**Product**

A fixed-wing survey drone that takes off and lands vertically and carries a downward-looking mapping camera.

**Who needs it**

University surveying courses and small mapping crews work from farm tracks and clearings without a runway. They repair their aircraft themselves, in a plain workshop with hand tools.

**Goals**

- Fly a programmed survey for one hour and cover at least 50 km in calm air.
- Wing span: 2 m.
- Take-off mass: 4.5 kg at most.
- Even on a nearly flat battery, lift thrust is at least 1.4 times the weight.
- Volume: 50 aircraft a year.

**Camera**

- Payload up to 200 g, camera included.
- The camera body is 56 × 44 × 34 mm. Its lens is 34 mm in diameter, stands out 22 mm and looks straight down.

**Transport and field use**

- Packed for transport, the main body fits a space of 1,300 × 900 × 400 mm. No loose piece is longer than 800 mm.
- Rigging needs one hand tool.
- The battery is changed without tools.
- The crew can block the motors from outside, before reaching near a propeller.

**Loads**

- Flight manoeuvres to 4 g.
- Landings to 3 g, on short grass or firm ground.
- No propeller comes closer than 20 mm to level ground, whether the aircraft stands level or has tipped back or sideways.

**Environment**

- Outdoors in dry weather. Parked in the sun, its skin may be 30 °C warmer than on the day it was built.

**Service**

- Motors, servos, camera and electronics can be replaced without cutting the airframe.

**Design reasoning**

**An hour on the wing, two minutes on the rotors**

The hour decides the layout. Four rotors that share 4 kg carry 9.8 N each. On a 330 mm disc the ideal power is 67 W a rotor, so hovering takes about 490 W at 55% efficiency. A wing needs roughly 150 W at 17 m/s. The aircraft must hover only to take off and land.

I weigh tilting rotors against separate lift and cruise drives. Tilting saves dead weight, but each tilt joint must carry full thrust without play, and a jam in transition loses the aircraft. Separate drives cost about 420 g of idle lift drives and need no moving joint. I take four fixed lift rotors and one pusher. A propeller in the nose would blow over the pitot tube and take the room ahead of the battery. The pusher avoids both, but makes ground clearance my problem.

The first class estimate is 3.5 kg. Adding up the groups gives about 4.0 kg, so I size for 4.0 kg, or 39 N.

**Where the discs fit**

The lift motors stand on two booms, 287 mm each side of the centre. The rotor axes lie 245 mm ahead of the leading edge and 380 mm behind it. The rear discs then clear the pusher's disc by about 32 mm and end 25 mm ahead of the tail legs' leading edges. The booms are 16 × 13 mm carbon tube. At full thrust the front arm of each carries 21 N × 255 mm = 5.4 N·m, only 24 MPa, so I choose it for stiffness.

An arch tail closes the boom ends. Its legs lean inward at 45° and give both pitch and yaw, so two ruddervators do the work of three surfaces. Two upright fins and a tailplane would need a third servo.

**Drives**

A lift motor of 500 rpm/V gives 9.55 / 500 × 18 A = 0.34 N·m at its current limit, with 0.27 N·m rated. Hover needs about 67 W / 0.7 at 5,600 rpm, or 0.16 N·m. Full thrust is an estimated 21 N at 8,200 rpm, and 16 N at 19.2 V. The motor's two ball bearings carry it directly, without a reducer. By the hover's ratio 21 N takes 0.35 N·m, just over the current limit, so I count only on the 16 N, which takes 0.27 N·m.

The pusher motor, at 450 rpm/V, peaks at 0.38 N·m. Full throttle needs about 0.36 N·m for 20 N.

An aileron at 25 m/s and 20° needs about 0.03 N·m, and a ruddervator less. The servos are rated at 0.25 N·m and the linkage is one to one, so I choose them for their 10 mm thickness.

**A wing that comes apart and grows in the sun**

A one-piece wing can't meet the transport limit. I part it just outboard of the booms, so the saddle that holds the boom also holds the panel. At 4 g an outer panel lifts 48 N, centred 630 mm out. At the pod's stub that makes 27 N·m, or 162 MPa in the 16 × 14 mm main spar. The 13.9 × 12 mm joiner sees 15.5 N·m at the joint, 132 MPa. Roll-wrapped carbon takes several times that.

A 6 mm rear spar sits in a bush 50 mm behind the main one and holds the panel's incidence. Its 0.05 mm of play allows 0.06° of twist, or 0.23° together with the play of the joiner and the main spar's bush. One M3 screw through a loose tongue only keeps the panel on.

The shells could be moulded foam, laid-up composite or printed nylon. The first two need moulds for every hand and section, which 50 aircraft don't repay. I sinter them in PA12, with skins and ribs mostly 0.8 mm thick, and split the outer panel to fit the powder bed. Nylon grows 0.33% in 30 K and carbon doesn't. Over the outer panel's 553 mm that is 1.8 mm. Each spar is therefore bonded at one station, and elsewhere the shell slides on it. The wing spars have 2 mm of room past their ends, for when the shells shrink in the cold.

**Pod and skids**

The pod is also PA12, 1 mm thick and painted. Frames, trays, keel and bearers are 3 mm laser-cut plywood, tabbed so that they locate each other. The firewall is routed phenolic laminate, because the pusher runs for the whole hour and nylon would creep under its hot screws. Motor mounts are printed split clamps. A dowel in each enters a hole in the boom, so the clamp needn't keep the rotor upright by friction.

The pusher's disc reaches 127 mm below its axis. I set that axis 160 mm above the soles, which leaves 33 mm. Broad printed legs would add drag, so I bend two skids from 3 mm stainless spring wire. In a 3 g landing a front foot takes 27 N. At the toe, 56 mm outboard of the crown and 30 mm behind it, that makes 1.7 N·m, or 645 MPa over the wire's 2.65 mm³. The wire springs back from about 1,300 MPa. The crowns are bonded into pockets in the belly.

**Battery, leads and hoses**

I buy the motors, propellers, servos, hinges, autopilot, radios and a pack of twelve 21700 cells: 21.6 V × 9 Ah = 194 Wh. It stands ahead of the wing, against a stop with three possible slots. One 8 mm step shifts the balance by 8 × 0.865 / 4.0 = 1.7 mm.

A circuit board in the pod feeds five controllers. Power leads pass through the wing ribs and down through the saddles to the booms. Tail servo leads run inside the booms and are plugged under the servo covers. Aileron leads are plugged by hand at the panel joint. The arming switch lies flat on top of the left panel, in a bead of silicone, so it is fitted from outside. Its lead shares the aileron's six-pin plug. Two hoses run from the nose to the airspeed sensor.

**Assembly and service**

Tray, keel, middle frame and board are built on the bench and go into the rear shell as one, since the battery socket's leads are soldered to the board. The pusher drive, front shell, camera and nose follow, then skids, spars, centre wing, saddles and booms. The tail slides onto the booms, the lift drives are clamped on, and the outer panels follow. The lid, propellers, battery and hatch come last. Afterwards the pusher comes out after two screws, the nose after two and the avionics lid after three. The camera cage lifts out through the battery hatch.

**Check against the brief**

- Span: met, 2,000 mm.
- One hour: to be tested. Cruise takes about 158 Wh, including 8 W for the skids' drag, and two minutes of hover 16 Wh. That leaves 20 Wh of 194, which is thin.
- 50 km: to be tested with the hour; 17 m/s × 3,600 s = 61 km.
- Mass: about 4.1 kg with 200 g of payload, to be weighed.
- Lift thrust on a low battery: 4 × 16 / 40 = 1.6 by estimate, to be tested.
- Camera and payload: met; the cage is 56.6 × 44.6 mm inside, the lens hole is 36 mm wide, and the mass above includes the 200 g.
- Transport: met. The body is 1,178 mm long, 794 mm over the joiners and 350 mm high with the lift propellers turned fore and aft. A panel is 712 mm long.
- Rigging: met, one M3 screw and one plug a side.
- Battery without tools: met, by a finger latch, straps and a plug.
- Blocking the motors: met. The arming switch lies on the left wing panel, 830 mm out and so 830 − 287 − 165 = 378 mm outboard of the discs. On the pod's left shoulder it would be only about 155 mm from the front left rotor's disc, and the crew would have to stop the motors by radio before reaching for it. The switch must be pressed with the thumb while the fingers hold the wing from below. The feet stand only about 57 mm from the centre, so 40 N × 57 / (830 − 57) = 3 N on top alone tips the aircraft onto its left wing tip. That grip must be marked beside the switch; the mark isn't in the model yet.
- 4 g: met in the spars by the figures above; the printed shells are to be load-tested.
- 3 g landing: met in the wire if all four feet share it, at 645 MPa against 1,300. On two feet the stress doubles to 1,290 MPa, which leaves nothing for the bends, so that case isn't shown. The pockets are to be drop-tested.
- Propeller clearance: met. The worst case is tipped back 16.5° onto the tail sockets, with 24 mm left.
- Sun: to be tested. The wing's shells slide 1.8 mm along their spars, but the pod is bonded to plywood that hardly grows.
- Dry weather: met. The vents and drains are open, so rain stays excluded.
- Service: met for the motors, servos, camera and electronics. The skids are bonded, and replacing one means digging out epoxy.
- Fifty a year: the processes need no moulds; not costed.

Two weak spots remain. I expect the front skid to take a set from a sink rate of about 0.7 m/s. And the front shell beside its skid pocket is doubtful if someone pushes up on one wing with about 10 N while the skids are held to the ground. Both stay open. Before release the front skid needs thicker wire, sized for the touchdown speed and for a landing on two feet, and the shell needs a thicker wall beside the pocket, sized for that push. Until then the handling notes must forbid pushing up on a wing while the skids are held down.

design.py (build123d, millimetres) builds the pieces and their assembly, and ends with product, the parts list, where each made piece names the folder of its shop programs. Its other words: bodies: what moves as one, the first standing still; joins: how the copies of a body hold; joints: a tree, each at 0 in the pose drawn; loops: pins that close a linkage; cables: drawn only; order: each copy with the way it comes from, and how far; show: about six seconds of the product at work; yearly: how many are made in a year; spec: the ratings, loads, sizes and flows of such a product; drives: what moves each axis; tools: tool points with their payload; balances: it walks, flies, swims or balances. Part 1 of 4:

FILE: design.py
"""Lift-plus-cruise VTOL survey drone: 2 m span, four lift rotors on two booms, a pusher and an arch tail."""

import functools
import math
from bisect import bisect
from collections import namedtuple
from itertools import accumulate

from build123d import *


# Airframe datum: x along the right wing, y toward the nose from the wing's leading edge, z up from the boom axes.
BOOM_Z = 160  # boom axes above the soles of the skids
SIDES = (1, -1)  # right, left

# Printed nylon shells
SKIN, RIB, EDGE = 0.8, 0.8, 1.0  # wall, rib, trailing edge
BOND, BORE_PLAY, LEAD_IN = 0.2, 0.4, 0.4  # bond line, play of a tube in a printed bore, chamfer of its mouth
M3_CLEAR, M3_HEAD, INSERT_D, INSERT_L, INSERT_HOLE, MOUNT_INSERT_L, WASHER_T = 3.4, 6.2, 4, 4, 6, 5.7, 0.5
FLANGE_D, FLANGE_ROOM = 6.9, 7.4  # flanged M3 heads: 12 MPa on nylon at 0.2 N m
TAP_PILOT, TAP_CLEAR, TAP_POST = 1.7, 2.4, 5.5  # for ST2.2 screws
PLY, SLOT_PLAY = 3, 0.3

# Wing: NACA 4412 with a straight leading edge; its own z is measured from the main spar
HALF_SPAN, ROOT_CHORD, TIP_CHORD, TAPER_END = 1000, 208, 134, 930
WING_THICK, WING_CAMBER, CAMBER_AT, INCIDENCE = 0.12, 0.04, 0.4, 2  # no dihedral, so that straight tubes join the panels
STUB_X, SADDLE_X, JOINT_X, MID_X, TIP_X = 70, 267, 307, 490, 860  # where the sections part; the outer panel is split to fit the powder bed
SPAR_Y, SPAR_Z, SPAR_D, SPAR_BORE, SPAR_END = -45, 22, 16, 14, 690
REAR_SPAR_Y, REAR_SPAR_Z, REAR_SPAR_D, REAR_SPAR_BORE = -95, -2.3, 6, 4
REAR_SPAR_HALF, PIN_START, REAR_SPAR_END = 282, 289, 878
# Nylon grows 0.33% in 30 K and carbon doesn't, so each spar is bonded at one station only (the pod, a panel's root, a leg's top);
# the shells bear on the rest of it through their collars, and slide along it
ROOT_BOND, SPAR_FLOAT = 16, 2
JOINER_D, JOINER_BORE, JOINER_LEG = 13.9, 12, 90  # bonded into the centre spar, it slides into the panel's
# Two bushes in each saddle hold the panel's incidence. They are bonded while they sit on the waxed spars, with the panel on its jig,
# so that the print's scatter goes into the bond line; outside, bore, length
SPAR_BUSH, PIN_BUSH, BUSH_MOUTH, BUSH_WALL = (17.5, SPAR_D + 0.05, 12), (8, REAR_SPAR_D + 0.05, 14), 0.5, 2
PIN_MOUTH, PIN_NOSE = 9.4, 0.8  # the tongue leads the rear spar into its bush
CENTRE_RIBS, ROOT_RIBS, MID_RIBS = (135, 201), (368, 429), (540, 630, 684, 740)
COLLAR_L, COLLAR_WALL, BOOM_RIB = 4, 1.4, 2
RIB_BAYS = ((-10, -33), (-56, -88), (-103, -132))  # lightening holes
TONGUE_Y, TONGUE_Z, TONGUE_W, TONGUE_T, TONGUE_L, TONGUE_SCREW_X, TONGUE_PLAY = -23, -3, 13, 6, 19, 295, 0.5
LEAD_WAY_Y, LEAD_WAY_W, LEAD_WAY_H, WING_CONNECTOR_X = -71, 18, 9, 324  # the aileron's lead is plugged by hand and pushed into the panel
PEG_D, PEG_L = 7, 8
# x, leading edge, chord, thickness ratio, droop
TIP_ROWS = ((930, 0, 134, 0.12, 1), (955, 0, 131, 0.115, 4), (975, 0, 124, 0.105, 9), (988, -1, 111, 0.09, 14),
            (996, -5, 87, 0.08, 18), (HALF_SPAN, -16, 44, 0.08, 20))

# Booms, roll-wrapped carbon tube
BOOM_X, BOOM_D, BOOM_BORE, BOOM_FRONT, BOOM_REAR = 287, 16, 13, 277, -632
SLEEVE_D, SLEEVE_BORE, SLIT = 19.5, 16.2, 2.2  # clamp screws take 0.2 N m, on top of the running torque where they have a locknut
SADDLE_FRONT, SADDLE_REAR, PYLON_W, PYLON_TOP, SADDLE_LUGS = -10, -163, 14, 14, (-46, -140)
LUG_Z, LUG_W, LUG_D = -13, 13, 9
# The clamps only take up play: a lock screw in the saddle and in the tail socket, and a dowel in each motor seat, enter holes in the boom
SADDLE_LOCK_Y, LOCK_SEAT, LOCK_BOSS, LOCK_HOLE = -148, 13.5, 8, 3.1
SOCKET_LOCK_Y, DOWEL_D, DOWEL_L, DOWEL_TOP, DOWEL_HOLE = -618, 3, 6, 10.5, 3.05
LEAD_SLOT_W, LEAD_SLOT_L, LEAD_IN_Y, LEAD_OUT_Y = 5, 14, -76, -641  # tail servo lead: into the boom, and from its end into the leg
FRONT_Y, REAR_Y = 245, -380  # lift rotor axes
MOUNT_L, MOUNT_W, MOUNT_GAP, MOUNT_TOP, SEAT_Z, SEAT_D, CAP_DEPTH = 64, 35, 0.4, 8.5, 11.5, 33, 13
MOUNT_SCREW_X, MOUNT_SCREW_Y, MOUNT_GRIP, MOUNT_WALL = 12, 19, 3, 1.4
CAP_ROUND, PLUG_NOSE, PLUG_L = 10, 6, 10
ESC_L, ESC_W, ESC_H, ESC_FRONT_Y, ESC_REAR_Y, ESC_TIES = 34, 13, 5.6, 165, -285, 10
ESC_Z, WIRE_Z, WIRE_PITCH = 9.7, 9.8, 3
BAND_Y, BAND_W, BAND_T = (52, 108, -242), 18, 0.5

# Tail: two legs and a level top, symmetric section; x of a leg runs up it from the boom's axis
LEG_ANGLE, TAIL_HEIGHT, TAIL_BEND_R, LEG_JOINT = 45, 185, 40, 224
LEG_NOSE, LEG_CHORD, LEG_THICK = -570, 162, 0.105
TOP_NOSE, TOP_CHORD, TOP_THICK = -655, 93, 0.10
LEG_STRAIGHT = TAIL_HEIGHT / math.sin(math.radians(LEG_ANGLE)) - TAIL_BEND_R * math.tan(math.radians(LEG_ANGLE / 2))
SOCKET_FRONT, SOCKET_REAR, SOCKET_LUG_Y, SOCKET_SLIT_END = -556, -753, -583, -625
LEG_FLOOR, SOCKET_WEB_Y, SOCKET_WEB_T = 11, -652, 2  # the web keeps dirt from the lead
TAIL_CONNECTOR, TAIL_CONNECTOR_BAY = (-23, 42), (-36, -4, 36.5, 52)  # beside the servo and under its cover, measured from the horn
SERVO_WINDOW, SERVO_WINDOW_D = (-26, 64), 14  # in the leg's inner face
TAIL_SPAR_D, TAIL_SPAR_BORE, TAIL_SPAR_FOOT, TAIL_SPAR_HEAD = 5, 3, (11, -657, 0), (242, -692, 0)
LEG_RIBS, TOP_WEB_X = (90, 156), 85

# Control surfaces: three pinned nylon hinges each, worked by a flat servo through a parallelogram
AILERON_X, AILERON_HINGE, AILERON_HORN_X, AILERON_THROW = (500, 790), 0.75, 606, 20
RUDDER_X, RUDDER_HINGE, RUDDER_HORN_X, RUDDER_THROW = (28, 208), 0.70, 46, 22
AILERON_HINGES, RUDDER_HINGES = (MID_RIBS[0], MID_RIBS[1], MID_RIBS[3]), (58, 118, 178)  # one of each set lies beside the horn
# Bought hinges: each leaf is bonded into a printed slot, and stops on its floor
HINGE_W, LEAF_L, LEAF_T, LEAF_HOLE_D, LEAF_HOLE_Y, LEAF_HOLE_PITCH = 12, 12, 1, 2, 9, 6
KNUCKLE_D, KNUCKLE_W, KNUCKLE_PLAY, HINGE_PIN_D = 2.6, 6, 0.05, 0.8
END_GAP, SURFACE_GAP, NOSE_GAP, END_WALL, HORN_ROOT, SLOT_WALL, SLOT_MOUTH, NOTCH_ANGLE = 0.5, 1, 0.6, 4, 4, 1.4, 0.6, 26
LINK, ARM, ARM_T, BALL_D, BALL_X, BALL_LINK_L, PUSHROD_L = 58, 16, 2, 4.8, 4.2, 16, 40
BALL_TOP, SERVO_CONNECTOR, PANEL_CONNECTOR, BULLET_D, BULLET_L = 1.9, (8, 20, 4), (16, 20, 4), 5, 18
SERVO_L, SERVO_T, SERVO_H, SERVO_AXIS, SERVO_GAP, SERVO_LUG_T = 30, 10, 30, 7, 4, 1.6
SERVO_LUGS = ((8, -37.5), (17, -0.5))  # along the case from the shaft, along the shaft from the arm
WING_COVER, WING_COVER_SCREWS = (548, 705, -90, -25), [(x, y) for x in (553, 700) for y in (-30, -85)]
TAIL_COVER, TAIL_COVER_SCREWS = (12, 76, -670, -602), [(19, -665), (71, -609)]

# Outrunners, 12 slots and 14 magnets
Motor = namedtuple("Motor", "bell stator stack shaft bearing race width base holes")
LIFT_MOTOR = Motor(bell=41.5, stator=35, stack=7, shaft=4, bearing=9, race=5.6, width=4, base=33, holes=25)
PUSH_MOTOR = Motor(bell=35, stator=28, stack=15, shaft=5, bearing=11, race=6.9, width=5, base=30, holes=19)
SLOTS, MAGNETS, MOTOR_BASE, STACK_Z, AIR_GAP, BELL_TOP, PROP_BOSS = 12, 14, 3.5, 6.5, 0.3, 5, 3
TOOTH_W, CLIP_Z, CLIP_T, SHAFT_END, PUSH_STUB = 2, 1.4, 0.6, 0.5, 19
ENCODER_D, ENCODER_T, ENCODER_MAGNET = 12, 3, (4, 2)  # by it the ESC parks the pusher with one blade upright
LIFT_PROP_D, LIFT_PITCH, LIFT_HUB_D, LIFT_HUB_T, PROP_SCREWS = 330, 140, 20, 4, 12  # 13 x 5.5; hub: two M3 at 12 mm, 4 mm pilot
PUSH_PROP_D, PUSH_PITCH, PUSH_HUB_D, PUSH_HUB_T, THRUST_Z = 254, 178, 20, 10, 0  # 10 x 7 on an M5 shaft
# share of the radius, chord, thickness ratio
LIFT_BLADE = ((0.04, 10, 0.26), (0.14, 17, 0.16), (0.26, 28, 0.10), (0.4, 31, 0.08), (0.6, 26, 0.07), (0.8, 19, 0.07), (0.93, 13, 0.07), (1, 6, 0.10))
PUSH_BLADE = ((0.06, 9, 0.45), (0.18, 13, 0.28), (0.32, 20, 0.15), (0.48, 23, 0.11), (0.65, 22, 0.09), (0.8, 17, 0.08), (0.93, 11, 0.08), (1, 4, 0.15))
PROP_ANGLES = (70, 35, 50, 165)  # front right, front left, rear right, rear left
PUSH_ANGLE = 90  # parked: one blade upright, the other two equally far from the ground
DRIVE_PIN_D, DRIVE_PIN_L, DRIVE_PIN_R, DRIVE_PIN_PLAY = 2, 6, 6.5, 0.1  # clocks the propeller to the rotor and its encoder, and only one way up

# Pod: y, half width, belly, back, fullness above and below, widest line
POD_TAIL, POD_NOSE, NOSE_DOME, POD_WALL = -236, 396, 24, 1.0
POD_ROWS = ((POD_TAIL, 20, -21, 19, 2.7, 2.7, -1), (-188, 39, -42, 24, 2.7, 2.5, -7), (-118, 57, -71, 35, 3, 2.4, -16),
            (-38, 63, -87, 42, 3, 2.4, -22), (58, 64, -94, 42, 2.7, 2.4, -26), (150, 63, -94, 41, 2.4, 2.4, -27),
            (222, 59, -91, 35, 2.3, 2.4, -28), (290, 50, -83, 24, 2.3, 2.3, -29), (338, 39, -73, 11, 2.2, 2.2, -29),
            (POD_NOSE, 26, -58, -3, 2.1, 2.1, -29))
POD_JOINT, POD_LAP, LEDGE_W, LEDGE_T = 58, 8, 5, 1.5
NOSE_JOINT, NOSE_SCREW_Y = 332, 336.5
# It stands level on two skids of thin, bright spring wire, each a bow with two trailing feet, whose crown is bonded into a pocket in the belly.
# The rear one stands just ahead of the pusher and keeps its disc off the ground, also with the tail or a wing tip down
Skid = namedtuple("Skid", "y z splay")  # the crown's axis, and the lean of the two sides from upright
FRONT_SKID, REAR_SKID = Skid(162, -79, 35), Skid(-215, -18, 15)
SKID_D, SKID_R, SKID_CROWN, SKID_FOOT, SKID_EDGE, POCKET_WALL = 3, 8, 20, 30, 0.5, 2.5
FLOOR_RIBS, FLOOR_RIB_T, FLOOR_RIB_TOP = (-68, -46), 2, -8  # they stiffen the pod's sides under the spar
NOSE_FRAME_Y, MID_FRAME_Y, REAR_FRAME_Y, FRAME_INSET = 326, POD_JOINT + POD_LAP, -153, 1.7  # rear faces
HATCH_LINE = ((72, 4), (294, -6), (360, 60), (72, 60))  # y, z
HATCH_GAP, SILL, HATCH_ARCH = 0.3, 1.4, 12
HATCH_TONGUE_Y, HATCH_TONGUE, HATCH_TONGUE_DEPTH, HATCH_SWING = 317, (16, 11, 1.6), 2.4, 8
LATCH, LATCH_Y, LATCH_Z, BOLT_D, BOLT_REACH, LATCH_KNOB_Y, LATCH_TRAVEL = (8, 26, 7), 73.5, 35, 3, 4, 10, 5
HATCH_OPENING = ((74, 50), (150, 50), (222, 46), (288, 37))  # y, half width
LID_PLAN, LID_R, LID_SCREWS = ((-146, 29), (-20, 39), (52, 39)), 10, (-139, REAR_SPAR_Y, 45)  # y, half width
LID_FLOOR, LID_LEDGE, LID_GRIP, LID_BOSS, LID_CUP = 24, 4, 1.8, 12, 8.6
LID_PLAY = 0.4  # more room at the lid's screws, whose spacing strays in printing
FIREWALL_T, FIREWALL_W, FIREWALL_R, TAIL_PLUG, TAIL_OPENING, FIREWALL_VENT = 3, 33, 11, 17, 26, 5
FIREWALL_VENT_R, SHAFT_RELIEF = 10, 8
# Two screws from below draw the carrier's flats onto a vee in the pod's tail, and its inserts bear on the vee; elsewhere it has play
CARRIER_L, CARRIER_FLAT, CARRIER_VEE, CARRIER_GRIP, CARRIER_PLAY, VEE_SETBACK = 12, 17.5, 45, 4, 0.5, 1
PHASE_NOTCH_W, PHASE_NOTCH_Y, PHASE_PITCH, PHASE_DROP, BULLET_DROP, BULLET_Y = 9.4, -8.8, 2.8, 10.6, 8.5, -210
ANTENNA_LEAN, ANTENNA_D, SMA_D = 24, 6.5, 6.35  # SMA bulkhead, 1/4-36
ANTENNA_SEAT, CONTROL_ANTENNA_L, TELEMETRY_ANTENNA_L = (49, -34, 36), 92, 132  # one on each shoulder
PITOT_Z, PITOT_D, PITOT_TIP, PITOT_L, NIPPLE_D, NIPPLE_L, HOSE_D = -29, 4, 425, 55, 2.4, 7, 3.5
# Static pressure is taken through the nose's sides, where the flow round the pod has the speed of the free air
STATIC_Y, STATIC_Z, STATIC_D, STATIC_SOCKET, TEE_X = 352, -36, 1.2, (22, 32), 19
SEAT_BOSS, PANEL_T, NUT_POCKET = 15, 5, 11.5
SWITCH_SEAT, SWITCH_D, SWITCH_FLANGE, SWITCH_L = (830, -58), 12, 18, 6  # on top of the left outer panel, well outboard of the rotors
STUB_COLLAR, NOSE_PLUG = 12, 8
ROOT_BLEND, BLEND_SINK = ((-3, 2), (-22, 8), (-50, 9), (-150, 9), (-180, 7), (-199, 2)), 0.3  # under the wing's root: y, width
VENT_X, VENT_W, VENT_L, INTAKE_Y, OUTLET_Y = 8, 5, 22, 354, -185  # cooling air
DRAIN_D, REAR_DRAIN_Y, FRONT_DRAINS = 2.5, -20, (135, 169)

# Equipment in the pod
BATTERY_TRAY_Z, AVIONICS_TRAY_Z, SHELF_Z, TAB_W = -64, -34, -20, 20  # top faces
TAB_X, KEEL_TAB, KEEL_TAB_Z, KEEL_REAR_TAB_Z = 18, 12, -77, -45
KEEL_FLOOR, KEEL_TABS, KEEL_HOLES, KEEL_CHORD = -91.4, (-110, -20), (-118, -80, -40, 2, 44), 9
BEARER_X, BEARER_END, BEARER_TABS, BEARER_FLOOR, BEARER_LAND = 27, 290, (128, 262), -87.4, (112, 168)
BATTERY_TRAY = ((MID_FRAME_Y + PLY, 46), (235, 43), (265, 40), (NOSE_FRAME_Y, 18))  # y, half width
AVIONICS_TRAY = ((REAR_FRAME_Y + PLY, 36), (-95, 44), (MID_FRAME_Y, 44))
SHELF = ((NOSE_FRAME_Y + PLY, 15), (360, 15))
NOSE_FRAME_TOP, REAR_FRAME_TOP = -15.5, 20
NOSE_WINDOWS = ((-22, 22, -57, -27),)  # x from, x to, z from, z to
MID_WINDOWS = ((-30, 30, 8, 29), (-40, 40, -58, -43), (27, 51, -28, -2), (-51, -27, -28, -2))
REAR_WINDOWS = ((-30, 30, -29, 14),)
TRAY_WINDOWS = ((172, 44, 64), (249, 42, 18), (299, 26, 26))  # y, width, length
BATTERY, BATTERY_Y, STRAP_W, STRAP_T, STRAP_PITCH = (66, 88, 74), 172, 20, 1, 44
CELL_R, PACK_EDGE, BALANCE_PLUG, BALANCE_Z = 11, 2, (18, 8, 4), -12
STOP, STOP_PITCH, STOP_SLOTS = (36, 16), 8, 3
STOP_Y = BATTERY_Y + BATTERY[1] / 2 + SLOT_PLAY
CAMERA, CAMERA_Y, LENS_D, LENS_L, CAGE_WALL, CAGE_SCREWS = (56, 44, 34), 101, 34, 22, 1.6, (72, 30)
TEE_NUT_D, TEE_NUT_FLANGE, TEE_NUT_T = 4, 10, 0.8
CAGE_RIM, PAD_T, PAD_ROOM = 6, 3, 2  # the foam is squeezed by a third
WINDOW_D, WINDOW_T, WINDOW_Z = 40, 1.5, -86
BOARD, BOARD_Y, BOARD_SCREWS, POST_H = (68, 64, 1.6), 16, (60, 56), 8
MOTOR_PLUGS = ((29, 12, 90), (-29, 12, 90), (29, -3, 90), (-29, -3, 90), (0, -27, 0))  # x, y, turn: front right, front left, rear right, rear left, pusher
XT30, XT30_PITCH, XT30_HOLE, INLET_PITCH, INLET_Y, INLET_HOLE = (10.2, 5.2, 20), 5, 1.8, 12, 15, 3.75
SENSE_PLUG, SENSE_SIZE, SERVO_PLUG, SERVO_SIZE = (16, -27), (14, 4.5, 8), (22, -5.25), (5.8, 12.4, 10)
AUTOPILOT, AUTOPILOT_Y, DAMPER_SCREWS = (39, 54, 17.5), -51, (50, 44)
PUSH_ESC, PUSH_ESC_Y, RADIO, RECEIVER, RADIO_X, RADIO_Y = (24, 42, 10), -121, (18, 38, 8), (14, 24, 5), 23, -121
RADIO_PLUG, RADIO_PLUG_INSET = (7, 4, 4), 4
GPS, GPS_Y, AIRSPEED, AIRSPEED_Y = (22, 22, 8), 346, (18, 16, 9), 270
XT90, XT90_Z, XT90_SCREWS, XT90_GRIP, XT90_DEPTH, XT90_SHROUD = (22, 11), -8, 32, 20, 18, 9
GUARD_X, GUARD_Y, GUARD_L, GUARD_H = 36, -33, 46, 42


# ---------------------------------------------------------------- plain features

LOW = (Align.CENTER, Align.CENTER, Align.MIN)
HIGH = (Align.CENTER, Align.CENTER, Align.MAX)


def place(at, z=(0, 0, 1), x=None):
    return Plane(Vector(at), x_dir=x, z_dir=z).location if x or Vector(z) != Vector(0, 0, 1) else Pos(at)


def spot(where, *at):
    """The point that lies at these coordinates of a place."""
    return (where * Pos(*at)).position


def hand(where, side):
    """A place on the right, or its mirror image on the left."""
    p = Plane(where)
    return Plane((side * p.origin.X, p.origin.Y, p.origin.Z), x_dir=(p.x_dir.X, side * p.x_dir.Y, side * p.x_dir.Z),
                 z_dir=(side * p.z_dir.X, p.z_dir.Y, p.z_dir.Z)).location


def corners(width, length):
    return [(i * width / 2, j * length / 2) for j in SIDES for i in SIDES]


def rod(a, b, d):
    a, b = Vector(a), Vector(b)
    return Solid.make_cylinder(d / 2, (b - a).length, Plane(a, z_dir=b - a))


def block(x0, x1, y0, y1, z0, z1):
    return Solid.make_box(abs(x1 - x0), abs(y1 - y0), abs(z1 - z0), Plane((min(x0, x1), min(y0, y1), min(z0, z1))))


def cut(*solids):
    add(list(solids), mode=Mode.SUBTRACT)


def keep(solid):
    add(solid, mode=Mode.INTERSECT)


def lead_in(at, way, d, size=LEAD_IN):
    """The chamfer at the mouth of a bore that runs from here along way."""
    way = Vector(way).normalized()
    return Solid.make_cone(d / 2 + size + 0.2, d / 2 - 0.2, size + 0.4, Plane(Vector(at) - way * 0.2, z_dir=way))


def slot(where, length, width, depth):
    """A round-ended slot, long in y, from a place along its z."""
    with BuildPart() as tool:
        with BuildSketch():
            SlotOverall(length, width, rotation=90)
        extrude(amount=depth)
    return tool.part.moved(where)


def patch(x0, x1, y0, y1, z0, z1, r):
    with BuildPart() as tool:
        with BuildSketch(Plane(((x0 + x1) / 2, (y0 + y1) / 2, z0))):
            RectangleRounded(x1 - x0, y1 - y0, r)
        extrude(amount=z1 - z0)
    return tool.part


def other_hand(right):
    with BuildPart() as left:
        add(right)
        mirror(about=Plane.YZ, mode=Mode.REPLACE)
    return left.part


def even(rows, count, weight):
    """Rows at even steps on curves that pass through the given ones and never overshoot them."""
    steps = [math.hypot(b[0] - a[0], weight * (b[1] - a[1])) for a, b in zip(rows, rows[1:])]
    rates = [[(v - u) / h for u, v in zip(a, b)] for a, b, h in zip(rows, rows[1:], steps)]
    slopes = [rates[0], *([2 * p * q / (p + q) if p * q > 0 else 0 for p, q in zip(a, b)] for a, b in zip(rates, rates[1:])), rates[-1]]
    out = []
    for i in range(count):
        s, k = i * sum(steps) / (count - 1), 0
        while k < len(steps) - 1 and s > steps[k]:
            s, k = s - steps[k], k + 1
        t, h = s / steps[k], steps[k]
        out.append([(1 + 2 * t) * (1 - t) ** 2 * a + t * (1 - t) ** 2 * h * p + t * t * (3 - 2 * t) * b + t * t * (t - 1) * h * q
                    for a, b, p, q in zip(rows[k], rows[k + 1], slopes[k], slopes[k + 1])])
    return out


# ---------------------------------------------------------------- aerofoils

Foil = namedtuple("Foil", "x nose chord thick camber slope z edge", defaults=(0, 0, 0, EDGE))


def mean_z(f, y):
    s = (f.nose - y) / f.chord
    arch = 1 - ((s - CAMBER_AT) / (CAMBER_AT if s < CAMBER_AT else 1 - CAMBER_AT)) ** 2
    return f.z + f.chord * (f.camber * arch - f.slope * s)


def half_depth(f, y):
    s = max((f.nose - y) / f.chord, 0)
    return 5 * f.thick * f.chord * (0.2969 * s**0.5 - 0.126 * s - 0.3516 * s**2 + 0.2843 * s**3 - 0.1036 * s**4) + f.edge * s / 2


def foil_point(f, t, inset=0):
    """t runs from -1 at the lower trailing edge through the nose to 1 at the upper one."""
    def on_skin(u):
        y = f.nose - f.chord * u * u
        return Vector(f.x, y, mean_z(f, y) + math.copysign(half_depth(f, y), u))
    way = (on_skin(t + 1e-4) - on_skin(t - 1e-4)).normalized()
    return on_skin(t) + Vector(0, -way.Z, way.Y) * inset


def foil_end(f, inset, depth=2.0):
    """Where a hollow section ends: the room between the skins has closed to this depth."""
    if inset <= 0:
        return 1
    lo, hi = 0.6, 1
    for _ in range(20):
        t = (lo + hi) / 2
        lo, hi = (t, hi) if half_depth(f, f.nose - f.chord * t * t) > inset + depth / 2 else (lo, t)
    return lo


def foil_curve(f, t0, t1, inset, count):
    return Edge.make_spline([foil_point(f, t0 + (t1 - t0) * k / count, inset) for k in range(count + 1)], parameters=list(range(count + 1)))


def foil_wire(f, inset=0, depth=2.0):
    end = foil_end(f, inset, depth)
    skin = foil_curve(f, -end, end, inset, 32)
    return Wire([skin, Edge.make_line(skin @ 1, skin @ 0)])


def panel(foils, inset=0):
    return Solid.make_loft([foil_wire(f, inset) for f in foils], ruled=len(foils) == 2)


def wing(x):
    f = Foil(x, 0, ROOT_CHORD + (TIP_CHORD - ROOT_CHORD) * x / TAPER_END, WING_THICK, WING_CAMBER, math.tan(math.radians(INCIDENCE)))
    return f._replace(z=-mean_z(f, SPAR_Y))


def tip_foils():
    rows = [(x, wing(x).chord, 0, WING_THICK, wing(x).z) for x in (TIP_X, (TIP_X + TAPER_END) / 2)]
    rows += [(x, chord, nose, thick, wing(x).z - droop) for x, nose, chord, thick, droop in TIP_ROWS]
    return [wing(x)._replace(chord=chord, nose=nose, thick=thick, z=z) for x, chord, nose, thick, z in even(rows, 18, 0.6)]


def leg(x):
    k = x / LEG_STRAIGHT
    chord = LEG_CHORD + (TOP_CHORD - LEG_CHORD) * k
    return Foil(x, LEG_NOSE + (TOP_NOSE - LEG_NOSE) * k, chord, (LEG_CHORD * LEG_THICK * (1 - k) + TOP_CHORD * TOP_THICK * k) / chord)


def rib(f, x0, x1, bays):
    """A rib across the room of a shell, with a lightening hole in each bay."""
    with BuildPart() as web:
        with BuildSketch(Plane.YZ.offset(x0)):
            with Locations((f.nose - f.chord / 2, 0)):
                Rectangle(f.chord + 20, 60)
            for y0, y1 in bays:
                y1 = max(y1, f.nose - 0.76 * f.chord)
                high = 2 * min(half_depth(f, y0 - 3), half_depth(f, y1 + 3)) - 5
                high = max(high, 4) if high > 1.5 else high
                if high >= 4 and y0 - y1 > high + 1:
                    lean = math.degrees(math.atan2(mean_z(f, y0) - mean_z(f, y1), y0 - y1))
                    with Locations(((y0 + y1) / 2, mean_z(f, (y0 + y1) / 2))):
                        SlotOverall(y0 - y1, high, rotation=lean, mode=Mode.SUBTRACT)
        extrude(amount=x1 - x0)
    return web.part


# ---------------------------------------------------------------- the pod's loft


def pod_wire(y, half, z0, z1, above, below, mid):
    """A section of the pod: two half superellipses that meet at the widest line."""
    edges = []
    for high, power in ((z1 - mid, above), (z0 - mid, below)):
        turns = [k * math.pi / 400 for k in range(401)]
        fine = [Vector(half * math.copysign(abs(math.cos(t)) ** (2 / power), math.cos(t)), y, mid + high * (abs(math.sin(t)) ** (2 / power) if 0 < k < 400 else 0))
                for k, t in enumerate(turns)]
        run = [0, *accumulate((b - a).length for a, b in zip(fine, fine[1:]))]
        spots = [(bisect(run, s := run[-1] * k / 12) - 1, s) for k in range(1, 12)]
        points = [fine[0], *(fine[i] + (fine[i + 1] - fine[i]) * ((s - run[i]) / (run[i + 1] - run[i])) for i, s in spots), fine[-1]]
        ways = [Vector(0, 0, way * high).normalized() * (run[-1] / 12) for way in SIDES]
        edges.append(Edge.make_spline(points, ways, parameters=list(range(13)), scale=False))
    return Wire(edges)


@functools.cache
def pod_rows(inset=0, count=36):
    """The pod's rows at even steps, closed by the nose dome, and moved in by inset."""
    _, half, z0, z1, above, below, mid = POD_ROWS[-1]
    dome = [(POD_NOSE - NOSE_DOME * (1 - math.sqrt(1 - f * f)), half * f, mid + (z0 - mid) * f, mid + (z1 - mid) * f, above, below, mid)
            for f in (0.9, 0.8, 0.65, 0.5, 0.35, 0.2)]
    out = even([*POD_ROWS[:-1], *dome], count, 2.5)
    moved = []
    for k, r in enumerate(out):
        a, b = out[max(k - 1, 0)], out[min(k + 1, count - 1)]
        wall = [inset * math.hypot(1, (b[i] - a[i]) / (b[0] - a[0])) for i in (1, 2, 3)]
        if r[1] - wall[0] > 4:
            moved.append((r[0], r[1] - wall[0], r[2] + wall[1], r[3] - wall[2], *r[4:]))
    return moved


def pod_row(y, inset=0):
    rows = pod_rows(inset)
    k = min(max(bisect([r[0] for r in rows], y), 1), len(rows) - 1)
    t = (y - rows[k - 1][0]) / (rows[k][0] - rows[k - 1][0])
    return [a + (b - a) * t for a, b in zip(rows[k - 1], rows[k])]


def belly_line(x, y0, y1, floor):
    """Nine points along the inside of the belly, a bond line off it, as y and z."""
    rows = [pod_row(y0 + (y1 - y0) * k / 8, POD_WALL + BOND) for k in range(9)]
    return [(y, max(floor, mid + (z0 - mid) * (1 - (x / half) ** below) ** (1 / below))) for y, half, z0, _, _, below, mid in rows]


@functools.cache
def pod_body(inset=0):
    return Solid.make_loft([pod_wire(*r) for r in pod_rows(inset)])


def pod_outline(y, inset):
    """The pod's section in arcs, as a face in x and z, for what is cut from sheet."""
    points = [(p.X, p.Z, 0) for e, way in zip(pod_wire(*pod_row(y, inset)).edges(), SIDES) for p in (e @ (k / 12) for k in range(1, 12))]
    _, half, *_, mid = pod_row(y, inset)
    points = sorted([*points, (half, mid, 0), (-half, mid, 0)], key=lambda p: math.atan2(p[1] - mid + 1e-9, p[0]))
    points = points[1:] + points[:1] if abs(points[0][1] - mid) > 1e-6 else points
    return Face(Wire([Edge.make_three_point_arc(points[k], points[k + 1], points[(k + 2) % 24]) for k in range(0, 24, 2)]))


def between(y0, y1):
    return block(-100, 100, y0, y1, -120, 80)


# ---------------------------------------------------------------- places of the main groups

AIR = Pos(0, 0, BOOM_Z)
WING = Pos(0, 0, SPAR_Z)
LEG = Pos(BOOM_X, 0, 0) * Rot(0, 180 + LEG_ANGLE, 0)


# ---------------------------------------------------------------- control surfaces

Bay = namedtuple("Bay", "foil span share horn_x case hinges")  # case: 1 if the servo's case lies ahead of its shaft
AILERON = Bay(wing, AILERON_X, AILERON_HINGE, AILERON_HORN_X, -1, AILERON_HINGES)
RUDDER = Bay(leg, RUDDER_X, RUDDER_HINGE, RUDDER_HORN_X, 1, RUDDER_HINGES)


def hinge_point(bay, x):
    a, b = (Vector(f.x, f.nose - bay.share * f.chord, mean_z(f, f.nose - bay.share * f.chord)) for f in map(bay.foil, bay.span))
    return a + (b - a) * ((x - a.X) / (b.X - a.X))


def hinge_way(bay):
    return (hinge_point(bay, bay.span[1]) - hinge_point(bay, bay.span[0])).normalized()


def linkage(bay):
    """The horn's place: x along the hinge, y toward the servo's shaft, the horn and the arm toward -z."""
    at, way = hinge_point(bay, bay.horn_x), hinge_way(bay)
    reach = Vector(0, LINK, mean_z(bay.foil(bay.horn_x), at.Y + LINK + bay.case * 8) - at.Z)
    return Plane(at, x_dir=way, z_dir=way.cross(reach)).location


def servo_place(bay):
    """The servo's own z is its shaft and its y runs along the case."""
    return linkage(bay) * place((0, LINK, 0), (1, 0, 0), (0, 0, -bay.case))


def lug_places(bay):
    return [linkage(bay) * Pos(x, LINK + bay.case * y, 0) for y, x in SERVO_LUGS]


def cover_seat(bay, x, y):
    """The flat under a cover screw's head."""
    f = bay.foil(x)
    return place((x, y, mean_z(f, y) - half_depth(f, y) - SKIN - 0.6), (0, 0, -1), (1, 0, 0))


def surface_wire(bay, x, inset=0):
    """A section of a control surface: the aerofoil behind the hinge, with a round nose about the pin."""
    f, at = bay.foil(x), hinge_point(bay, x)
    start, end = math.sqrt(bay.share), foil_end(f, inset)
    upper, lower = foil_curve(f, start, end, inset, 6), foil_curve(f, -end, -start, inset, 6)
    nose = Edge.make_three_point_arc(lower @ 1, at + Vector(0, half_depth(f, at.Y) - inset, 0), upper @ 0)
    return Wire([lower, nose, upper, Edge.make_line(upper @ 1, lower @ 0)])


def surface_gap(bay, x0, x1, grow=0):
    """All that lies behind the wall ahead of a control surface, with ends square to its hinge."""
    ahead = Vector(-hinge_way(bay).Y, hinge_way(bay).X, 0).normalized()
    wall = [hinge_point(bay, x) + ahead * (half_depth(bay.foil(x), hinge_point(bay, x).Y) + NOSE_GAP + grow) for x in (x0, x1)]
    with BuildPart() as tool:
        with BuildSketch():
            Polygon(*((p.X, p.Y) for p in (*wall[::-1], *(q - ahead * 70 for q in wall))), align=None)
        extrude(amount=20, both=True)
    return tool.part


def on_hinge(bay, x):
    """A place on the hinge line, with the linkage's axes."""
    return place(hinge_point(bay, x), Plane(linkage(bay)).z_dir, hinge_way(bay))


def hinge_places(bay):
    return [on_hinge(bay, x) for x in bay.hinges]


def leaf_block(where, fore):
    """What stays solid round the slot of a leaf; fore is 1 in the panel and -1 in the control surface."""
    return block(-HINGE_W / 2 - SLOT_WALL, HINGE_W / 2 + SLOT_WALL, -fore * LEAF_L, fore * (LEAF_L + RIB), -15, 15).moved(where)


def leaf_slot(where, fore, mouth):
    """The slot for a leaf, with a bond line all round; its lead-in begins at mouth from the pin. The panel's is wider, as the hinges' spacing strays in printing."""
    half, funnel = LEAF_T / 2 + BOND, LEAF_T / 2 + BOND + SLOT_MOUTH
    side = [(fore * y, z) for y, z in ((0, funnel), (mouth, funnel), (mouth + SLOT_MOUTH, half), (LEAF_L, half))]
    with BuildPart() as tool:
        with BuildSketch(Plane.YZ):
            Polygon(*side, *((y, -z) for y, z in side[::-1]), align=None)
        extrude(amount=HINGE_W / 2 + (END_GAP if fore > 0 else BOND), both=True)
    return tool.part.moved(where)


def hinge_notch(where):
    """Room in a control surface's nose for the knuckle, and for the fixed leaf to swing."""
    with BuildPart() as tool:
        with BuildSketch(Plane.YZ):
            with PolarLocations(LEAF_L, 2, start_angle=-NOTCH_ANGLE, angular_range=2 * NOTCH_ANGLE, endpoint=True):
                Rectangle(1, LEAF_T)
            Circle(KNUCKLE_D / 2 + SLOT_PLAY)
            make_hull()
        extrude(amount=HINGE_W / 2 + END_GAP, both=True)
    return tool.part.moved(where)


def bay_webs(bay, screws):
    """What stays solid inside a panel for its control surface: hinge wall and blocks, servo pocket, screw posts."""
    x0, x1 = bay.span
    near, far = LINK - bay.case * (SERVO_AXIS + SLOT_PLAY), LINK + bay.case * (SERVO_L - SERVO_AXIS + SLOT_PLAY)
    webs = [surface_gap(bay, x0 - END_WALL, x1 + END_WALL, RIB + 0.05), *(leaf_block(where, 1) for where in hinge_places(bay))]
    webs += [block(-SERVO_GAP - SERVO_H, -SERVO_GAP, y, y + way * 1.2, -15, 15).moved(linkage(bay)) for y, way in ((near, -bay.case), (far, bay.case))]
    webs += [rod(spot(lug, 0, 0, SERVO_LUG_T / 2), spot(lug, 0, 0, 15), TAP_POST) for lug in lug_places(bay)]
    return webs + [rod((x, y, -20), (x, y, 20), TAP_POST) for x, y in screws]


def fit_bay(bay, screws):
    """Cuts the control surface's gap, the hinges' slots, the servo's opening and its holes into the panel that is being built."""
    cut(surface_gap(bay, *bay.span))
    cut(*(leaf_slot(on_hinge(bay, x), 1, half_depth(bay.foil(x), hinge_point(bay, x).Y) + NOSE_GAP - BOND) for x in bay.hinges))
    ends = sorted((LINK - bay.case * (SERVO_AXIS + 0.5), LINK + bay.case * (SERVO_L - SERVO_AXIS + 0.5)))
    cut(patch(-SERVO_GAP - SERVO_H - 7.5, 3.5, *ends, -20, -3, 1).moved(linkage(bay)))
    cut(*(rod(spot(lug, 0, 0, 0), spot(lug, 0, 0, 6.3), TAP_PILOT) for lug in lug_places(bay)))
    cut(*(rod(spot(cover_seat(bay, x, y)), spot(cover_seat(bay, x, y), 0, 0, -7.5), TAP_PILOT) for x, y in screws))


def control_surface(bay):
    x0, x1 = bay.span[0] + SURFACE_GAP, bay.span[1] - SURFACE_GAP
    with BuildPart() as room:
        add(Solid.make_loft([surface_wire(bay, x, SKIN) for x in (x0 - 9, x1 + 9)], ruled=True))
        keep(surface_gap(bay, x0 + 2, x1 - 2))
        cut(*(leaf_block(where, -1) for where in hinge_places(bay)), block(-HORN_ROOT / 2, HORN_ROOT / 2, -LEAF_L, LEAF_L, -15, 15).moved(linkage(bay)))
    with BuildPart() as surface:
        add(Solid.make_loft([surface_wire(bay, x) for x in (x0 - 10, x1 + 10)], ruled=True))
        keep(surface_gap(bay, x0, x1))
        with BuildSketch(Plane(linkage(bay) * Plane.YZ.location)):
            with Locations((0, -ARM)):
                Circle(3)
            with Locations((-8, -2)):
                Rectangle(16, 1)
            make_hull()
        extrude(amount=ARM_T / 2, both=True)
        cut(room.part, *map(hinge_notch, hinge_places(bay)))
        cut(*(leaf_slot(where, -1, KNUCKLE_D / 2) for where in hinge_places(bay)))
        cut(rod(spot(linkage(bay), -3, 0, -ARM), spot(linkage(bay), 3, 0, -ARM), 2.2))
        for x, way in ((x0, 1), (x1, -1)):  # powder comes out at the ends
            y = hinge_point(bay, x).Y - 7.5
            cut(slot(place((x - 3 * way, y, mean_z(bay.foil(x), y)), (way, 0, 0), (0, 0, 1)), 8, 4 if half_depth(bay.foil(x), y) > 3.2 else 3, 8))
    return surface.part


def servo_cover(bay, size, screws):
    x0, x1, y0, y1 = size
    ends = [bay.foil(x0 - 5), bay.foil(x1 + 5)]
    with BuildPart() as cover:
        add(panel(ends, -SKIN - 0.03))
        keep(patch(x0, x1, y0, y1, -30, -3, 5))
        add([rod(spot(cover_seat(bay, x, y)), spot(cover_seat(bay, x, y), 0, 0, -3), TAP_POST) for x, y in screws])
        cut(panel([bay.foil(x0 - 8), bay.foil(x1 + 8)], -0.03))
        cut(*(rod((x, y, -30), (x, y, 0), TAP_CLEAR) for x, y in screws))
        cut(slot(linkage(bay) * Pos(0, LINK / 2, -20), LINK + 19, ARM_T + 2, 20))  # open to the rear, so the cover slides off the arm
    return cover.part


# ---------------------------------------------------------------- wing


def wing_rib(x, x0=None, x1=None):
    return rib(wing(x), x if x0 is None else x0, x + RIB if x1 is None else x1, RIB_BAYS)


def boom_rib(x, x0, x1):
    """The heavier ribs that take the boom's twist from the saddle and hand it to the pod"""
    return rib(wing(x), x0, x1, RIB_BAYS[:2])


def collars(x0, x1, main=True):
    """Blocks that are bored for the spars."""
    spars = ((REAR_SPAR_Y, REAR_SPAR_D), (SPAR_Y, SPAR_D))[: 1 + main]
    return [block(x0, x1, y - d / 2 - COLLAR_WALL, y + d / 2 + COLLAR_WALL, -20, 20) for y, d in spars]


def spar_bores(x0, x1, main_end=None):
    cut(rod((x0 - 1, SPAR_Y, 0), (main_end or x1 + 1, SPAR_Y, 0), SPAR_D + BORE_PLAY), lead_in((x0, SPAR_Y, 0), (1, 0, 0), SPAR_D + BORE_PLAY))
    cut(rod((x0 - 1, REAR_SPAR_Y, REAR_SPAR_Z), (x1 + 1, REAR_SPAR_Y, REAR_SPAR_Z), REAR_SPAR_D + BORE_PLAY),
        lead_in((x0, REAR_SPAR_Y, REAR_SPAR_Z), (1, 0, 0), REAR_SPAR_D + BORE_PLAY))


def root_rib(x):
    return [wing_rib(x, x - 2, x + RIB), *collars(x - 2, x + COLLAR_L)]


def inner_ribs(stations):
    return [part for x in stations for part in (wing_rib(x), *collars(x - COLLAR_L / 2, x + COLLAR_L / 2, x < SPAR_END))]


def joint_outline(inset):
    """The plywood ribs at the panel joint: the wing's section inside the skin, as arcs."""
    f = wing(JOINT_X)
    end = foil_end(f, 1.5, 5)
    steps = (-1, -0.8, -0.6, -0.48, -0.36, -0.28, -0.2, -0.14, -0.08, 0, 0.08, 0.14, 0.2, 0.28, 0.36, 0.48, 0.6, 0.8, 1)
    points = [foil_point(f, end * t, inset) for t in steps]
    arcs = [Edge.make_three_point_arc(*points[k : k + 3]) for k in range(0, len(points) - 1, 2)]
    return Face(Wire([*arcs, Edge.make_line(points[-1], points[0])]))


def joint_recess(way):
    return Solid.extrude(joint_outline(1.3).moved(Pos(-way, 0, 0)), (way * (PLY + 1), 0, 0))


def lead_way(x0, x1):
    return block(x0, x1, LEAD_WAY_Y - LEAD_WAY_W / 2, LEAD_WAY_Y + LEAD_WAY_W / 2, -LEAD_WAY_H / 2, LEAD_WAY_H / 2)


@functools.cache
def make_centre_wing_right():
    with BuildPart() as room:
        add(panel([wing(STUB_X - 1), wing(SADDLE_X + 1)], SKIN))
        cut(boom_rib(STUB_X, STUB_X - 2, STUB_X + RIB), *collars(STUB_X - 2, STUB_X + COLLAR_L), *inner_ribs(CENTRE_RIBS))
        cut(boom_rib(SADDLE_X, SADDLE_X - BOOM_RIB, SADDLE_X + 2), *collars(SADDLE_X - COLLAR_L, SADDLE_X + 2))
    with BuildPart() as shell:
        add(panel([wing(STUB_X), wing(SADDLE_X)]))
        cut(room.part)
        spar_bores(STUB_X, SADDLE_X)
    return shell.part


def make_centre_wing_left():
    return other_hand(make_centre_wing_right())


def clamp_lug():
    """The ears under a slit sleeve, with the screw's axis along x."""
    with BuildPart() as lug:
        with BuildSketch(Plane.YZ):
            with Locations((0, LUG_Z)):
                Circle(LUG_D / 2)
            with Locations((0, -6)):
                Rectangle(2 * LUG_D, 1)
            make_hull()
        extrude(amount=LUG_W / 2, both=True)
        cut(rod((-LUG_W, 0, LUG_Z), (LUG_W, 0, LUG_Z), M3_CLEAR))
    return lug.part


def tongue(play=0):
    return block(JOINT_X - TONGUE_L - 2 * play, JOINT_X + PLY + 4, TONGUE_Y - TONGUE_W / 2 - play, TONGUE_Y + TONGUE_W / 2 + play,
                 TONGUE_Z - TONGUE_T / 2 - play, TONGUE_Z + TONGUE_T / 2 + play)


def lock_seat(y):
    """Where a lock screw's head bears, on the outboard side of the right boom's sleeve."""
    return place((LOCK_SEAT, y, 0), (1, 0, 0), (0, 1, 0))


def lock_boss(y):
    return rod((BOOM_D / 4, y, 0), spot(lock_seat(y)), LOCK_BOSS)


def lock_hole(y):
    return rod((0, y, 0), spot(lock_seat(y), 0, 0, 1), INSERT_D)


# The panel screw seats on an insert in the saddle, and its shank pins the tongue
TONGUE_SEAT = Pos(TONGUE_SCREW_X, TONGUE_Y, TONGUE_Z + TONGUE_T / 2 + 2 * TONGUE_PLAY + INSERT_L)
BOOM_IN_WING = Pos(BOOM_X, 0, -SPAR_Z)


def bush_seat(y, z):
    """The mouth of a bush, behind the saddle's joint rib; z points inboard."""
    return place((JOINT_X - PLY, y, z), (-1, 0, 0), (0, 1, 0))


BUSHES = ((SPAR_Y, 0, SPAR_BUSH), (REAR_SPAR_Y, REAR_SPAR_Z, PIN_BUSH))

@functools.cache
def make_boom_saddle_right():
    """The slice of wing that carries the boom in a slit sleeve and takes the outer panel."""
    with BuildPart() as room:
        add(panel([wing(SADDLE_X - 1), wing(JOINT_X - PLY - 1.5)], SKIN))
        cut(wing_rib(SADDLE_X, SADDLE_X - 2, SADDLE_X + BOOM_RIB), *collars(SADDLE_X - 2, JOINT_X))
        cut(block(BOOM_X - 1.5, JOINT_X, TONGUE_Y + TONGUE_W / 2 + 2, SPAR_Y, -20, 20))
        cut(*(block(JOINT_X - PLY - length - COLLAR_WALL, JOINT_X, y - d / 2 - BUSH_WALL, y + d / 2 + BUSH_WALL, -20, 20) for y, _, (d, _, length) in BUSHES))
    with BuildPart() as saddle:
        add(panel([wing(SADDLE_X), wing(JOINT_X)]))
        add(slot(BOOM_IN_WING * Pos(0, (SADDLE_FRONT + SADDLE_REAR) / 2, 0), SADDLE_FRONT - SADDLE_REAR - 2, PYLON_W, PYLON_TOP))
        add(rod((0, SADDLE_FRONT, 0), (0, SADDLE_REAR, 0), SLEEVE_D).moved(BOOM_IN_WING))
        add([clamp_lug().moved(BOOM_IN_WING * Pos(0, y, 0)) for y in SADDLE_LUGS])
        add(lock_boss(SADDLE_LOCK_Y).moved(BOOM_IN_WING))
        cut(room.part)
        cut(*(tool.moved(BOOM_IN_WING) for tool in (
            rod((0, 10, 0), (0, -ROOT_CHORD, 0), SLEEVE_BORE), lead_in((0, SADDLE_FRONT, 0), (0, -1, 0), SLEEVE_BORE),
            block(-SLIT / 2, SLIT / 2, 10, -ROOT_CHORD, -25, -5), lock_hole(SADDLE_LOCK_Y),
            patch(-18, -8.5, RIB_BAYS[1][1], RIB_BAYS[1][0], 8.5, 18, 2),  # the leads come down here
            slot(Pos(0, LEAD_IN_Y, 0), LEAD_SLOT_L, LEAD_SLOT_W, 19))))
        cut(rod((SADDLE_X - 1, SPAR_Y, 0), (JOINT_X + 1, SPAR_Y, 0), SPAR_D + BORE_PLAY), lead_in((SADDLE_X, SPAR_Y, 0), (1, 0, 0), SPAR_D + BORE_PLAY))
        cut(*(rod((x0, REAR_SPAR_Y, REAR_SPAR_Z), (x1, REAR_SPAR_Y, REAR_SPAR_Z), REAR_SPAR_D + BORE_PLAY)
              for x0, x1 in ((SADDLE_X - 1, REAR_SPAR_HALF + SPAR_FLOAT), (PIN_START - 1, JOINT_X))))
        cut(joint_recess(-1), tongue(TONGUE_PLAY), lead_way(JOINT_X - 2 * PLY, JOINT_X))
        for y, z, (d, _, length) in BUSHES:
            seat = bush_seat(y, z)
            cut(rod(spot(seat, 0, 0, -1), spot(seat, 0, 0, length), d + BORE_PLAY), lead_in(spot(seat), (-1, 0, 0), d + BORE_PLAY))
        cut(rod(spot(TONGUE_SEAT), spot(TONGUE_SEAT, 0, 0, 15), M3_HEAD), rod(spot(TONGUE_SEAT, 0, 0, 1), spot(TONGUE_SEAT, 0, 0, -INSERT_HOLE), INSERT_D))
    return saddle.part


def make_boom_saddle_left():
    return other_hand(make_boom_saddle_right())


def make_joint_rib():
    """Lies flat: x is the wing's y, and y its z."""
    with BuildPart() as plate:
        with BuildSketch():
            add(Plane.YZ.offset(JOINT_X).to_local_coords(joint_outline(1.5)))
            with Locations((SPAR_Y, 0)):
                Circle((SPAR_D + BOND) / 2, mode=Mode.SUBTRACT)
            with Locations((REAR_SPAR_Y, REAR_SPAR_Z)):
                Circle(PIN_MOUTH / 2, mode=Mode.SUBTRACT)
            with Locations((TONGUE_Y, TONGUE_Z)):
                Rectangle(TONGUE_W + 2 * TONGUE_PLAY, TONGUE_T + 2 * TONGUE_PLAY, mode=Mode.SUBTRACT)
            with Locations((LEAD_WAY_Y, 0)):
                RectangleRounded(LEAD_WAY_W, LEAD_WAY_H, 2, mode=Mode.SUBTRACT)
        extrude(amount=PLY)
    return plate.part


@functools.cache
def make_wing_root_panel_right():
    with BuildPart() as room:
        add(panel([wing(JOINT_X + PLY + 1.2), wing(MID_X + 1)], SKIN))
        cut(*collars(JOINT_X, JOINT_X + PLY + ROOT_BOND), block(JOINT_X, JOINT_X + PLY + 6, 5, SPAR_Y, -20, 20))
        cut(wing_rib(MID_X, MID_X - RIB, MID_X + 2), *collars(MID_X - COLLAR_L, MID_X + 2), *inner_ribs(ROOT_RIBS))
    with BuildPart() as shell:
        add(panel([wing(JOINT_X), wing(MID_X)]))
        cut(room.part, joint_recess(1), lead_way(JOINT_X, JOINT_X + 2 * PLY))
        add(tongue())
        chamfer(shell.faces().sort_by(Axis.X)[0].edges(), 0.8)
        cut(rod((TONGUE_SCREW_X, TONGUE_Y, -15), (TONGUE_SCREW_X, TONGUE_Y, 15), M3_CLEAR))
        spar_bores(JOINT_X + PLY, MID_X)
    return shell.part


def make_wing_root_panel_left():
    return other_hand(make_wing_root_panel_right())


def shear_web(x0, x1):
    """Takes over from the main spar toward the tip."""
    with BuildPart() as web:
        with BuildSketch(Plane.XZ.offset(-SPAR_Y)):
            with Locations(((x0 + x1) / 2, 0)):
                Rectangle(x1 - x0, 60)
                with GridLocations(28, 0, int((x1 - x0 - 20) // 28), 1):
                    SlotOverall(14, 7, mode=Mode.SUBTRACT)
        extrude(amount=RIB / 2, both=True)
    return web.part


@functools.cache
def make_wing_outer_panel_right():
    with BuildPart() as room:
        add(panel([wing(MID_X - 1), wing(TIP_X + 1)], SKIN))
        cut(*root_rib(MID_X), wing_rib(TIP_X, TIP_X - RIB, TIP_X + 2), *collars(TIP_X - COLLAR_L, TIP_X + 2, False), *inner_ribs((*MID_RIBS, AILERON_X[1] + 2)))
        cut(shear_web(SPAR_END + SPAR_FLOAT + 1, TIP_X), *bay_webs(AILERON, WING_COVER_SCREWS))
    with BuildPart() as shell:
        add(panel([wing(MID_X), wing(TIP_X)]))
        cut(room.part)
        fit_bay(AILERON, WING_COVER_SCREWS)
        spar_bores(MID_X, TIP_X, SPAR_END + SPAR_FLOAT)
        with Locations(place((TIP_X, SPAR_Y, 0), (1, 0, 0))):
            Cylinder(PEG_D / 2, PEG_L, align=LOW)  # locates the tip
        chamfer(shell.faces().sort_by(Axis.X)[-1].edges(), LEAD_IN)
    return shell.part


def wing_top(x, y):
    return Vector(x, y, mean_z(wing(x), y) + half_depth(wing(x), y))


def switch_place():
    """Flat on the left panel's upper skin, in the wing's axes."""
    x, y = SWITCH_SEAT
    out = (wing_top(x + 1, y) - wing_top(x - 1, y)).cross(wing_top(x, y + 1) - wing_top(x, y - 1))
    return hand(place(wing_top(x, y), out) * Pos(0, 0, 0.05), -1)


def make_wing_outer_panel_left():
    """Carries the arming switch"""
    with BuildPart() as shell:
        add(other_hand(make_wing_outer_panel_right()))
        cut(rod(spot(switch_place(), 0, 0, -5), spot(switch_place(), 0, 0, 2), SWITCH_D + BORE_PLAY))
    return shell.part


@functools.cache
def make_wing_tip_right():
    foils = tip_foils()
    with BuildPart() as room:
        add(panel([f for f in foils if f.x < TIP_ROWS[3][0]], SKIN + 0.1))
        keep(block(TIP_X + RIB, HALF_SPAN, 10, -ROOT_CHORD, -40, 40))
        cut(*collars(TIP_X, REAR_SPAR_END + SPAR_FLOAT + 1, False), shear_web(TIP_X + PEG_L, TAPER_END), rod((TIP_X, SPAR_Y, 0), (TIP_X + PEG_L + 2, SPAR_Y, 0), PEG_D + 3))
    with BuildPart() as tip:
        add(panel(foils))
        cut(room.part, block(TIP_X - 1, TIP_X + 2, -5, -100, -12, 12) - wing_rib(TIP_X, TIP_X - 2, TIP_X + 3))
        cut(rod((TIP_X - 1, REAR_SPAR_Y, REAR_SPAR_Z), (REAR_SPAR_END + SPAR_FLOAT, REAR_SPAR_Y, REAR_SPAR_Z), REAR_SPAR_D + BORE_PLAY),
            lead_in((TIP_X, REAR_SPAR_Y, REAR_SPAR_Z), (1, 0, 0), REAR_SPAR_D + BORE_PLAY))
        cut(rod((TIP_X - 1, SPAR_Y, 0), (TIP_X + PEG_L + 1, SPAR_Y, 0), PEG_D + BORE_PLAY))
    return tip.part


def make_wing_tip_left():
    return other_hand(make_wing_tip_right())


@functools.cache
def make_aileron_right():
    return control_surface(AILERON)


def make_aileron_left():
    return other_hand(make_aileron_right())


@functools.cache
def make_aileron_servo_cover_right():
    return servo_cover(AILERON, WING_COVER, WING_COVER_SCREWS)


def make_aileron_servo_cover_left():
    return other_hand(make_aileron_servo_cover_right())


# ---------------------------------------------------------------- tail

LEG_DOWN = Rot(0, -180 - LEG_ANGLE, 0)  # the airframe's axes, seen from a leg


def tail_spar_at(x):
    a, b = Vector(TAIL_SPAR_FOOT), Vector(TAIL_SPAR_HEAD)
    return a + (b - a) * ((x - a.X) / (b.X - a.X))


def tail_collar(x0, x1):
    y = tail_spar_at((x0 + x1) / 2).Y
    return block(x0, x1, y - TAIL_SPAR_D - 1, y + TAIL_SPAR_D + 1, -20, 20)


def tail_rib(x, x0, x1):
    return rib(leg(x), x0, x1, [(leg(x).nose - 8, tail_spar_at(x).Y + TAIL_SPAR_D + 3)])


@functools.cache
def make_tail_leg_right():
    with BuildPart() as room:
        add(panel([leg(LEG_FLOOR), leg(LEG_JOINT + 1)], SKIN))
        cut(*(part for x in LEG_RIBS for part in (tail_rib(x, x, x + RIB), tail_collar(x - 2, x + 3))))
        cut(tail_rib(LEG_JOINT, LEG_JOINT - RIB, LEG_JOINT + 2), tail_collar(0, 24), tail_collar(LEG_JOINT - 8, LEG_JOINT + 2))
        cut(block(RUDDER_X[1], LEG_JOINT + 2, tail_spar_at(LEG_JOINT).Y, SOCKET_REAR, -20, 20), *bay_webs(RUDDER, TAIL_COVER_SCREWS))
    with BuildPart() as part:
        add(panel([leg(0), leg(LEG_JOINT)]))
        add([rod((0, SOCKET_FRONT, 0), (0, SOCKET_REAR, 0), SLEEVE_D), clamp_lug().moved(LEG_DOWN * Pos(0, SOCKET_LUG_Y, 0))])
        add(lock_boss(SOCKET_LOCK_Y).moved(LEG_DOWN))
        cut(room.part)
        cut(rod((0, SOCKET_FRONT + 1, 0), (0, BOOM_REAR - END_GAP, 0), SLEEVE_BORE), lead_in((0, SOCKET_FRONT, 0), (0, -1, 0), SLEEVE_BORE),
            rod((0, BOOM_REAR, 0), (0, SOCKET_WEB_Y, 0), BOOM_D - 2), rod((0, SOCKET_WEB_Y - SOCKET_WEB_T, 0), (0, SOCKET_REAR - 1, 0), BOOM_D))
        fit_bay(RUDDER, TAIL_COVER_SCREWS)
        cut(block(-SLIT / 2, SLIT / 2, SOCKET_FRONT + 1, SOCKET_SLIT_END, -25, -5).moved(LEG_DOWN), lock_hole(SOCKET_LOCK_Y).moved(LEG_DOWN))
        cut(slot(place((0, LEAD_OUT_Y, 0), (1, 0, 0), (0, 0, 1)), LEAD_SLOT_L, LEAD_SLOT_W, 13))
        _, top, rear, front = TAIL_CONNECTOR_BAY
        cut(*(tool.moved(linkage(RUDDER)) for tool in (patch(*TAIL_CONNECTOR_BAY, -20, -3.5, 1), block(top - 8, top + 1, rear, front, -4, 3),
                                                      rod((*SERVO_WINDOW, 0), (*SERVO_WINDOW, 15), SERVO_WINDOW_D))))
        cut(rod(tail_spar_at(TAIL_SPAR_FOOT[0] - SPAR_FLOAT / 2), TAIL_SPAR_HEAD, TAIL_SPAR_D + BORE_PLAY))
    return part.part


def make_tail_leg_left():
    return other_hand(make_tail_leg_right())


def arch_half(inset, start):
    """From the top of the right leg round the bend to the centre line."""
    face, axis = Face(foil_wire(leg(LEG_STRAIGHT), inset)), Axis((LEG_STRAIGHT, 0, TAIL_BEND_R), (0, -1, 0))
    level = face.rotate(axis, LEG_ANGLE).moved(LEG)
    return [panel([leg(start), leg(LEG_STRAIGHT)], inset).moved(LEG), Solid.revolve(face, LEG_ANGLE, axis).moved(LEG), Solid.extrude(level, (-level.center().X, 0, 0))]


def make_tail_top():
    with BuildPart() as room:
        add(arch_half(SKIN, LEG_JOINT - 1))
        cut(tail_rib(LEG_JOINT, LEG_JOINT - 2, LEG_JOINT + RIB).moved(LEG), tail_collar(LEG_JOINT - 2, LEG_STRAIGHT - 1).moved(LEG))
        cut(block(-1, TOP_WEB_X, TAIL_SPAR_HEAD[1], TAIL_SPAR_HEAD[1] - RIB, TAIL_HEIGHT - 10, TAIL_HEIGHT + 10))
    with BuildPart() as top:
        add(arch_half(0, LEG_JOINT))
        cut(room.part, rod(TAIL_SPAR_FOOT, tail_spar_at(TAIL_SPAR_HEAD[0] + 0.5), TAIL_SPAR_D + BORE_PLAY).moved(LEG))
        mirror(about=Plane.YZ)
    return top.part


@functools.cache
def make_ruddervator_right():
    return control_surface(RUDDER)


def make_ruddervator_left():
    return other_hand(make_ruddervator_right())


@functools.cache
def make_tail_servo_cover_right():
    return servo_cover(RUDDER, TAIL_COVER, TAIL_COVER_SCREWS)


def make_tail_servo_cover_left():
    return other_hand(make_tail_servo_cover_right())


# ---------------------------------------------------------------- lift motor mounts, about the boom's axis


def motor_holes(motor):
    return corners(motor.holes / math.sqrt(2), motor.holes / math.sqrt(2))


MOUNT_SCREWS = corners(2 * MOUNT_SCREW_X, 2 * MOUNT_SCREW_Y)
MOTOR_SCREW_Z = SEAT_Z - MOUNT_GRIP
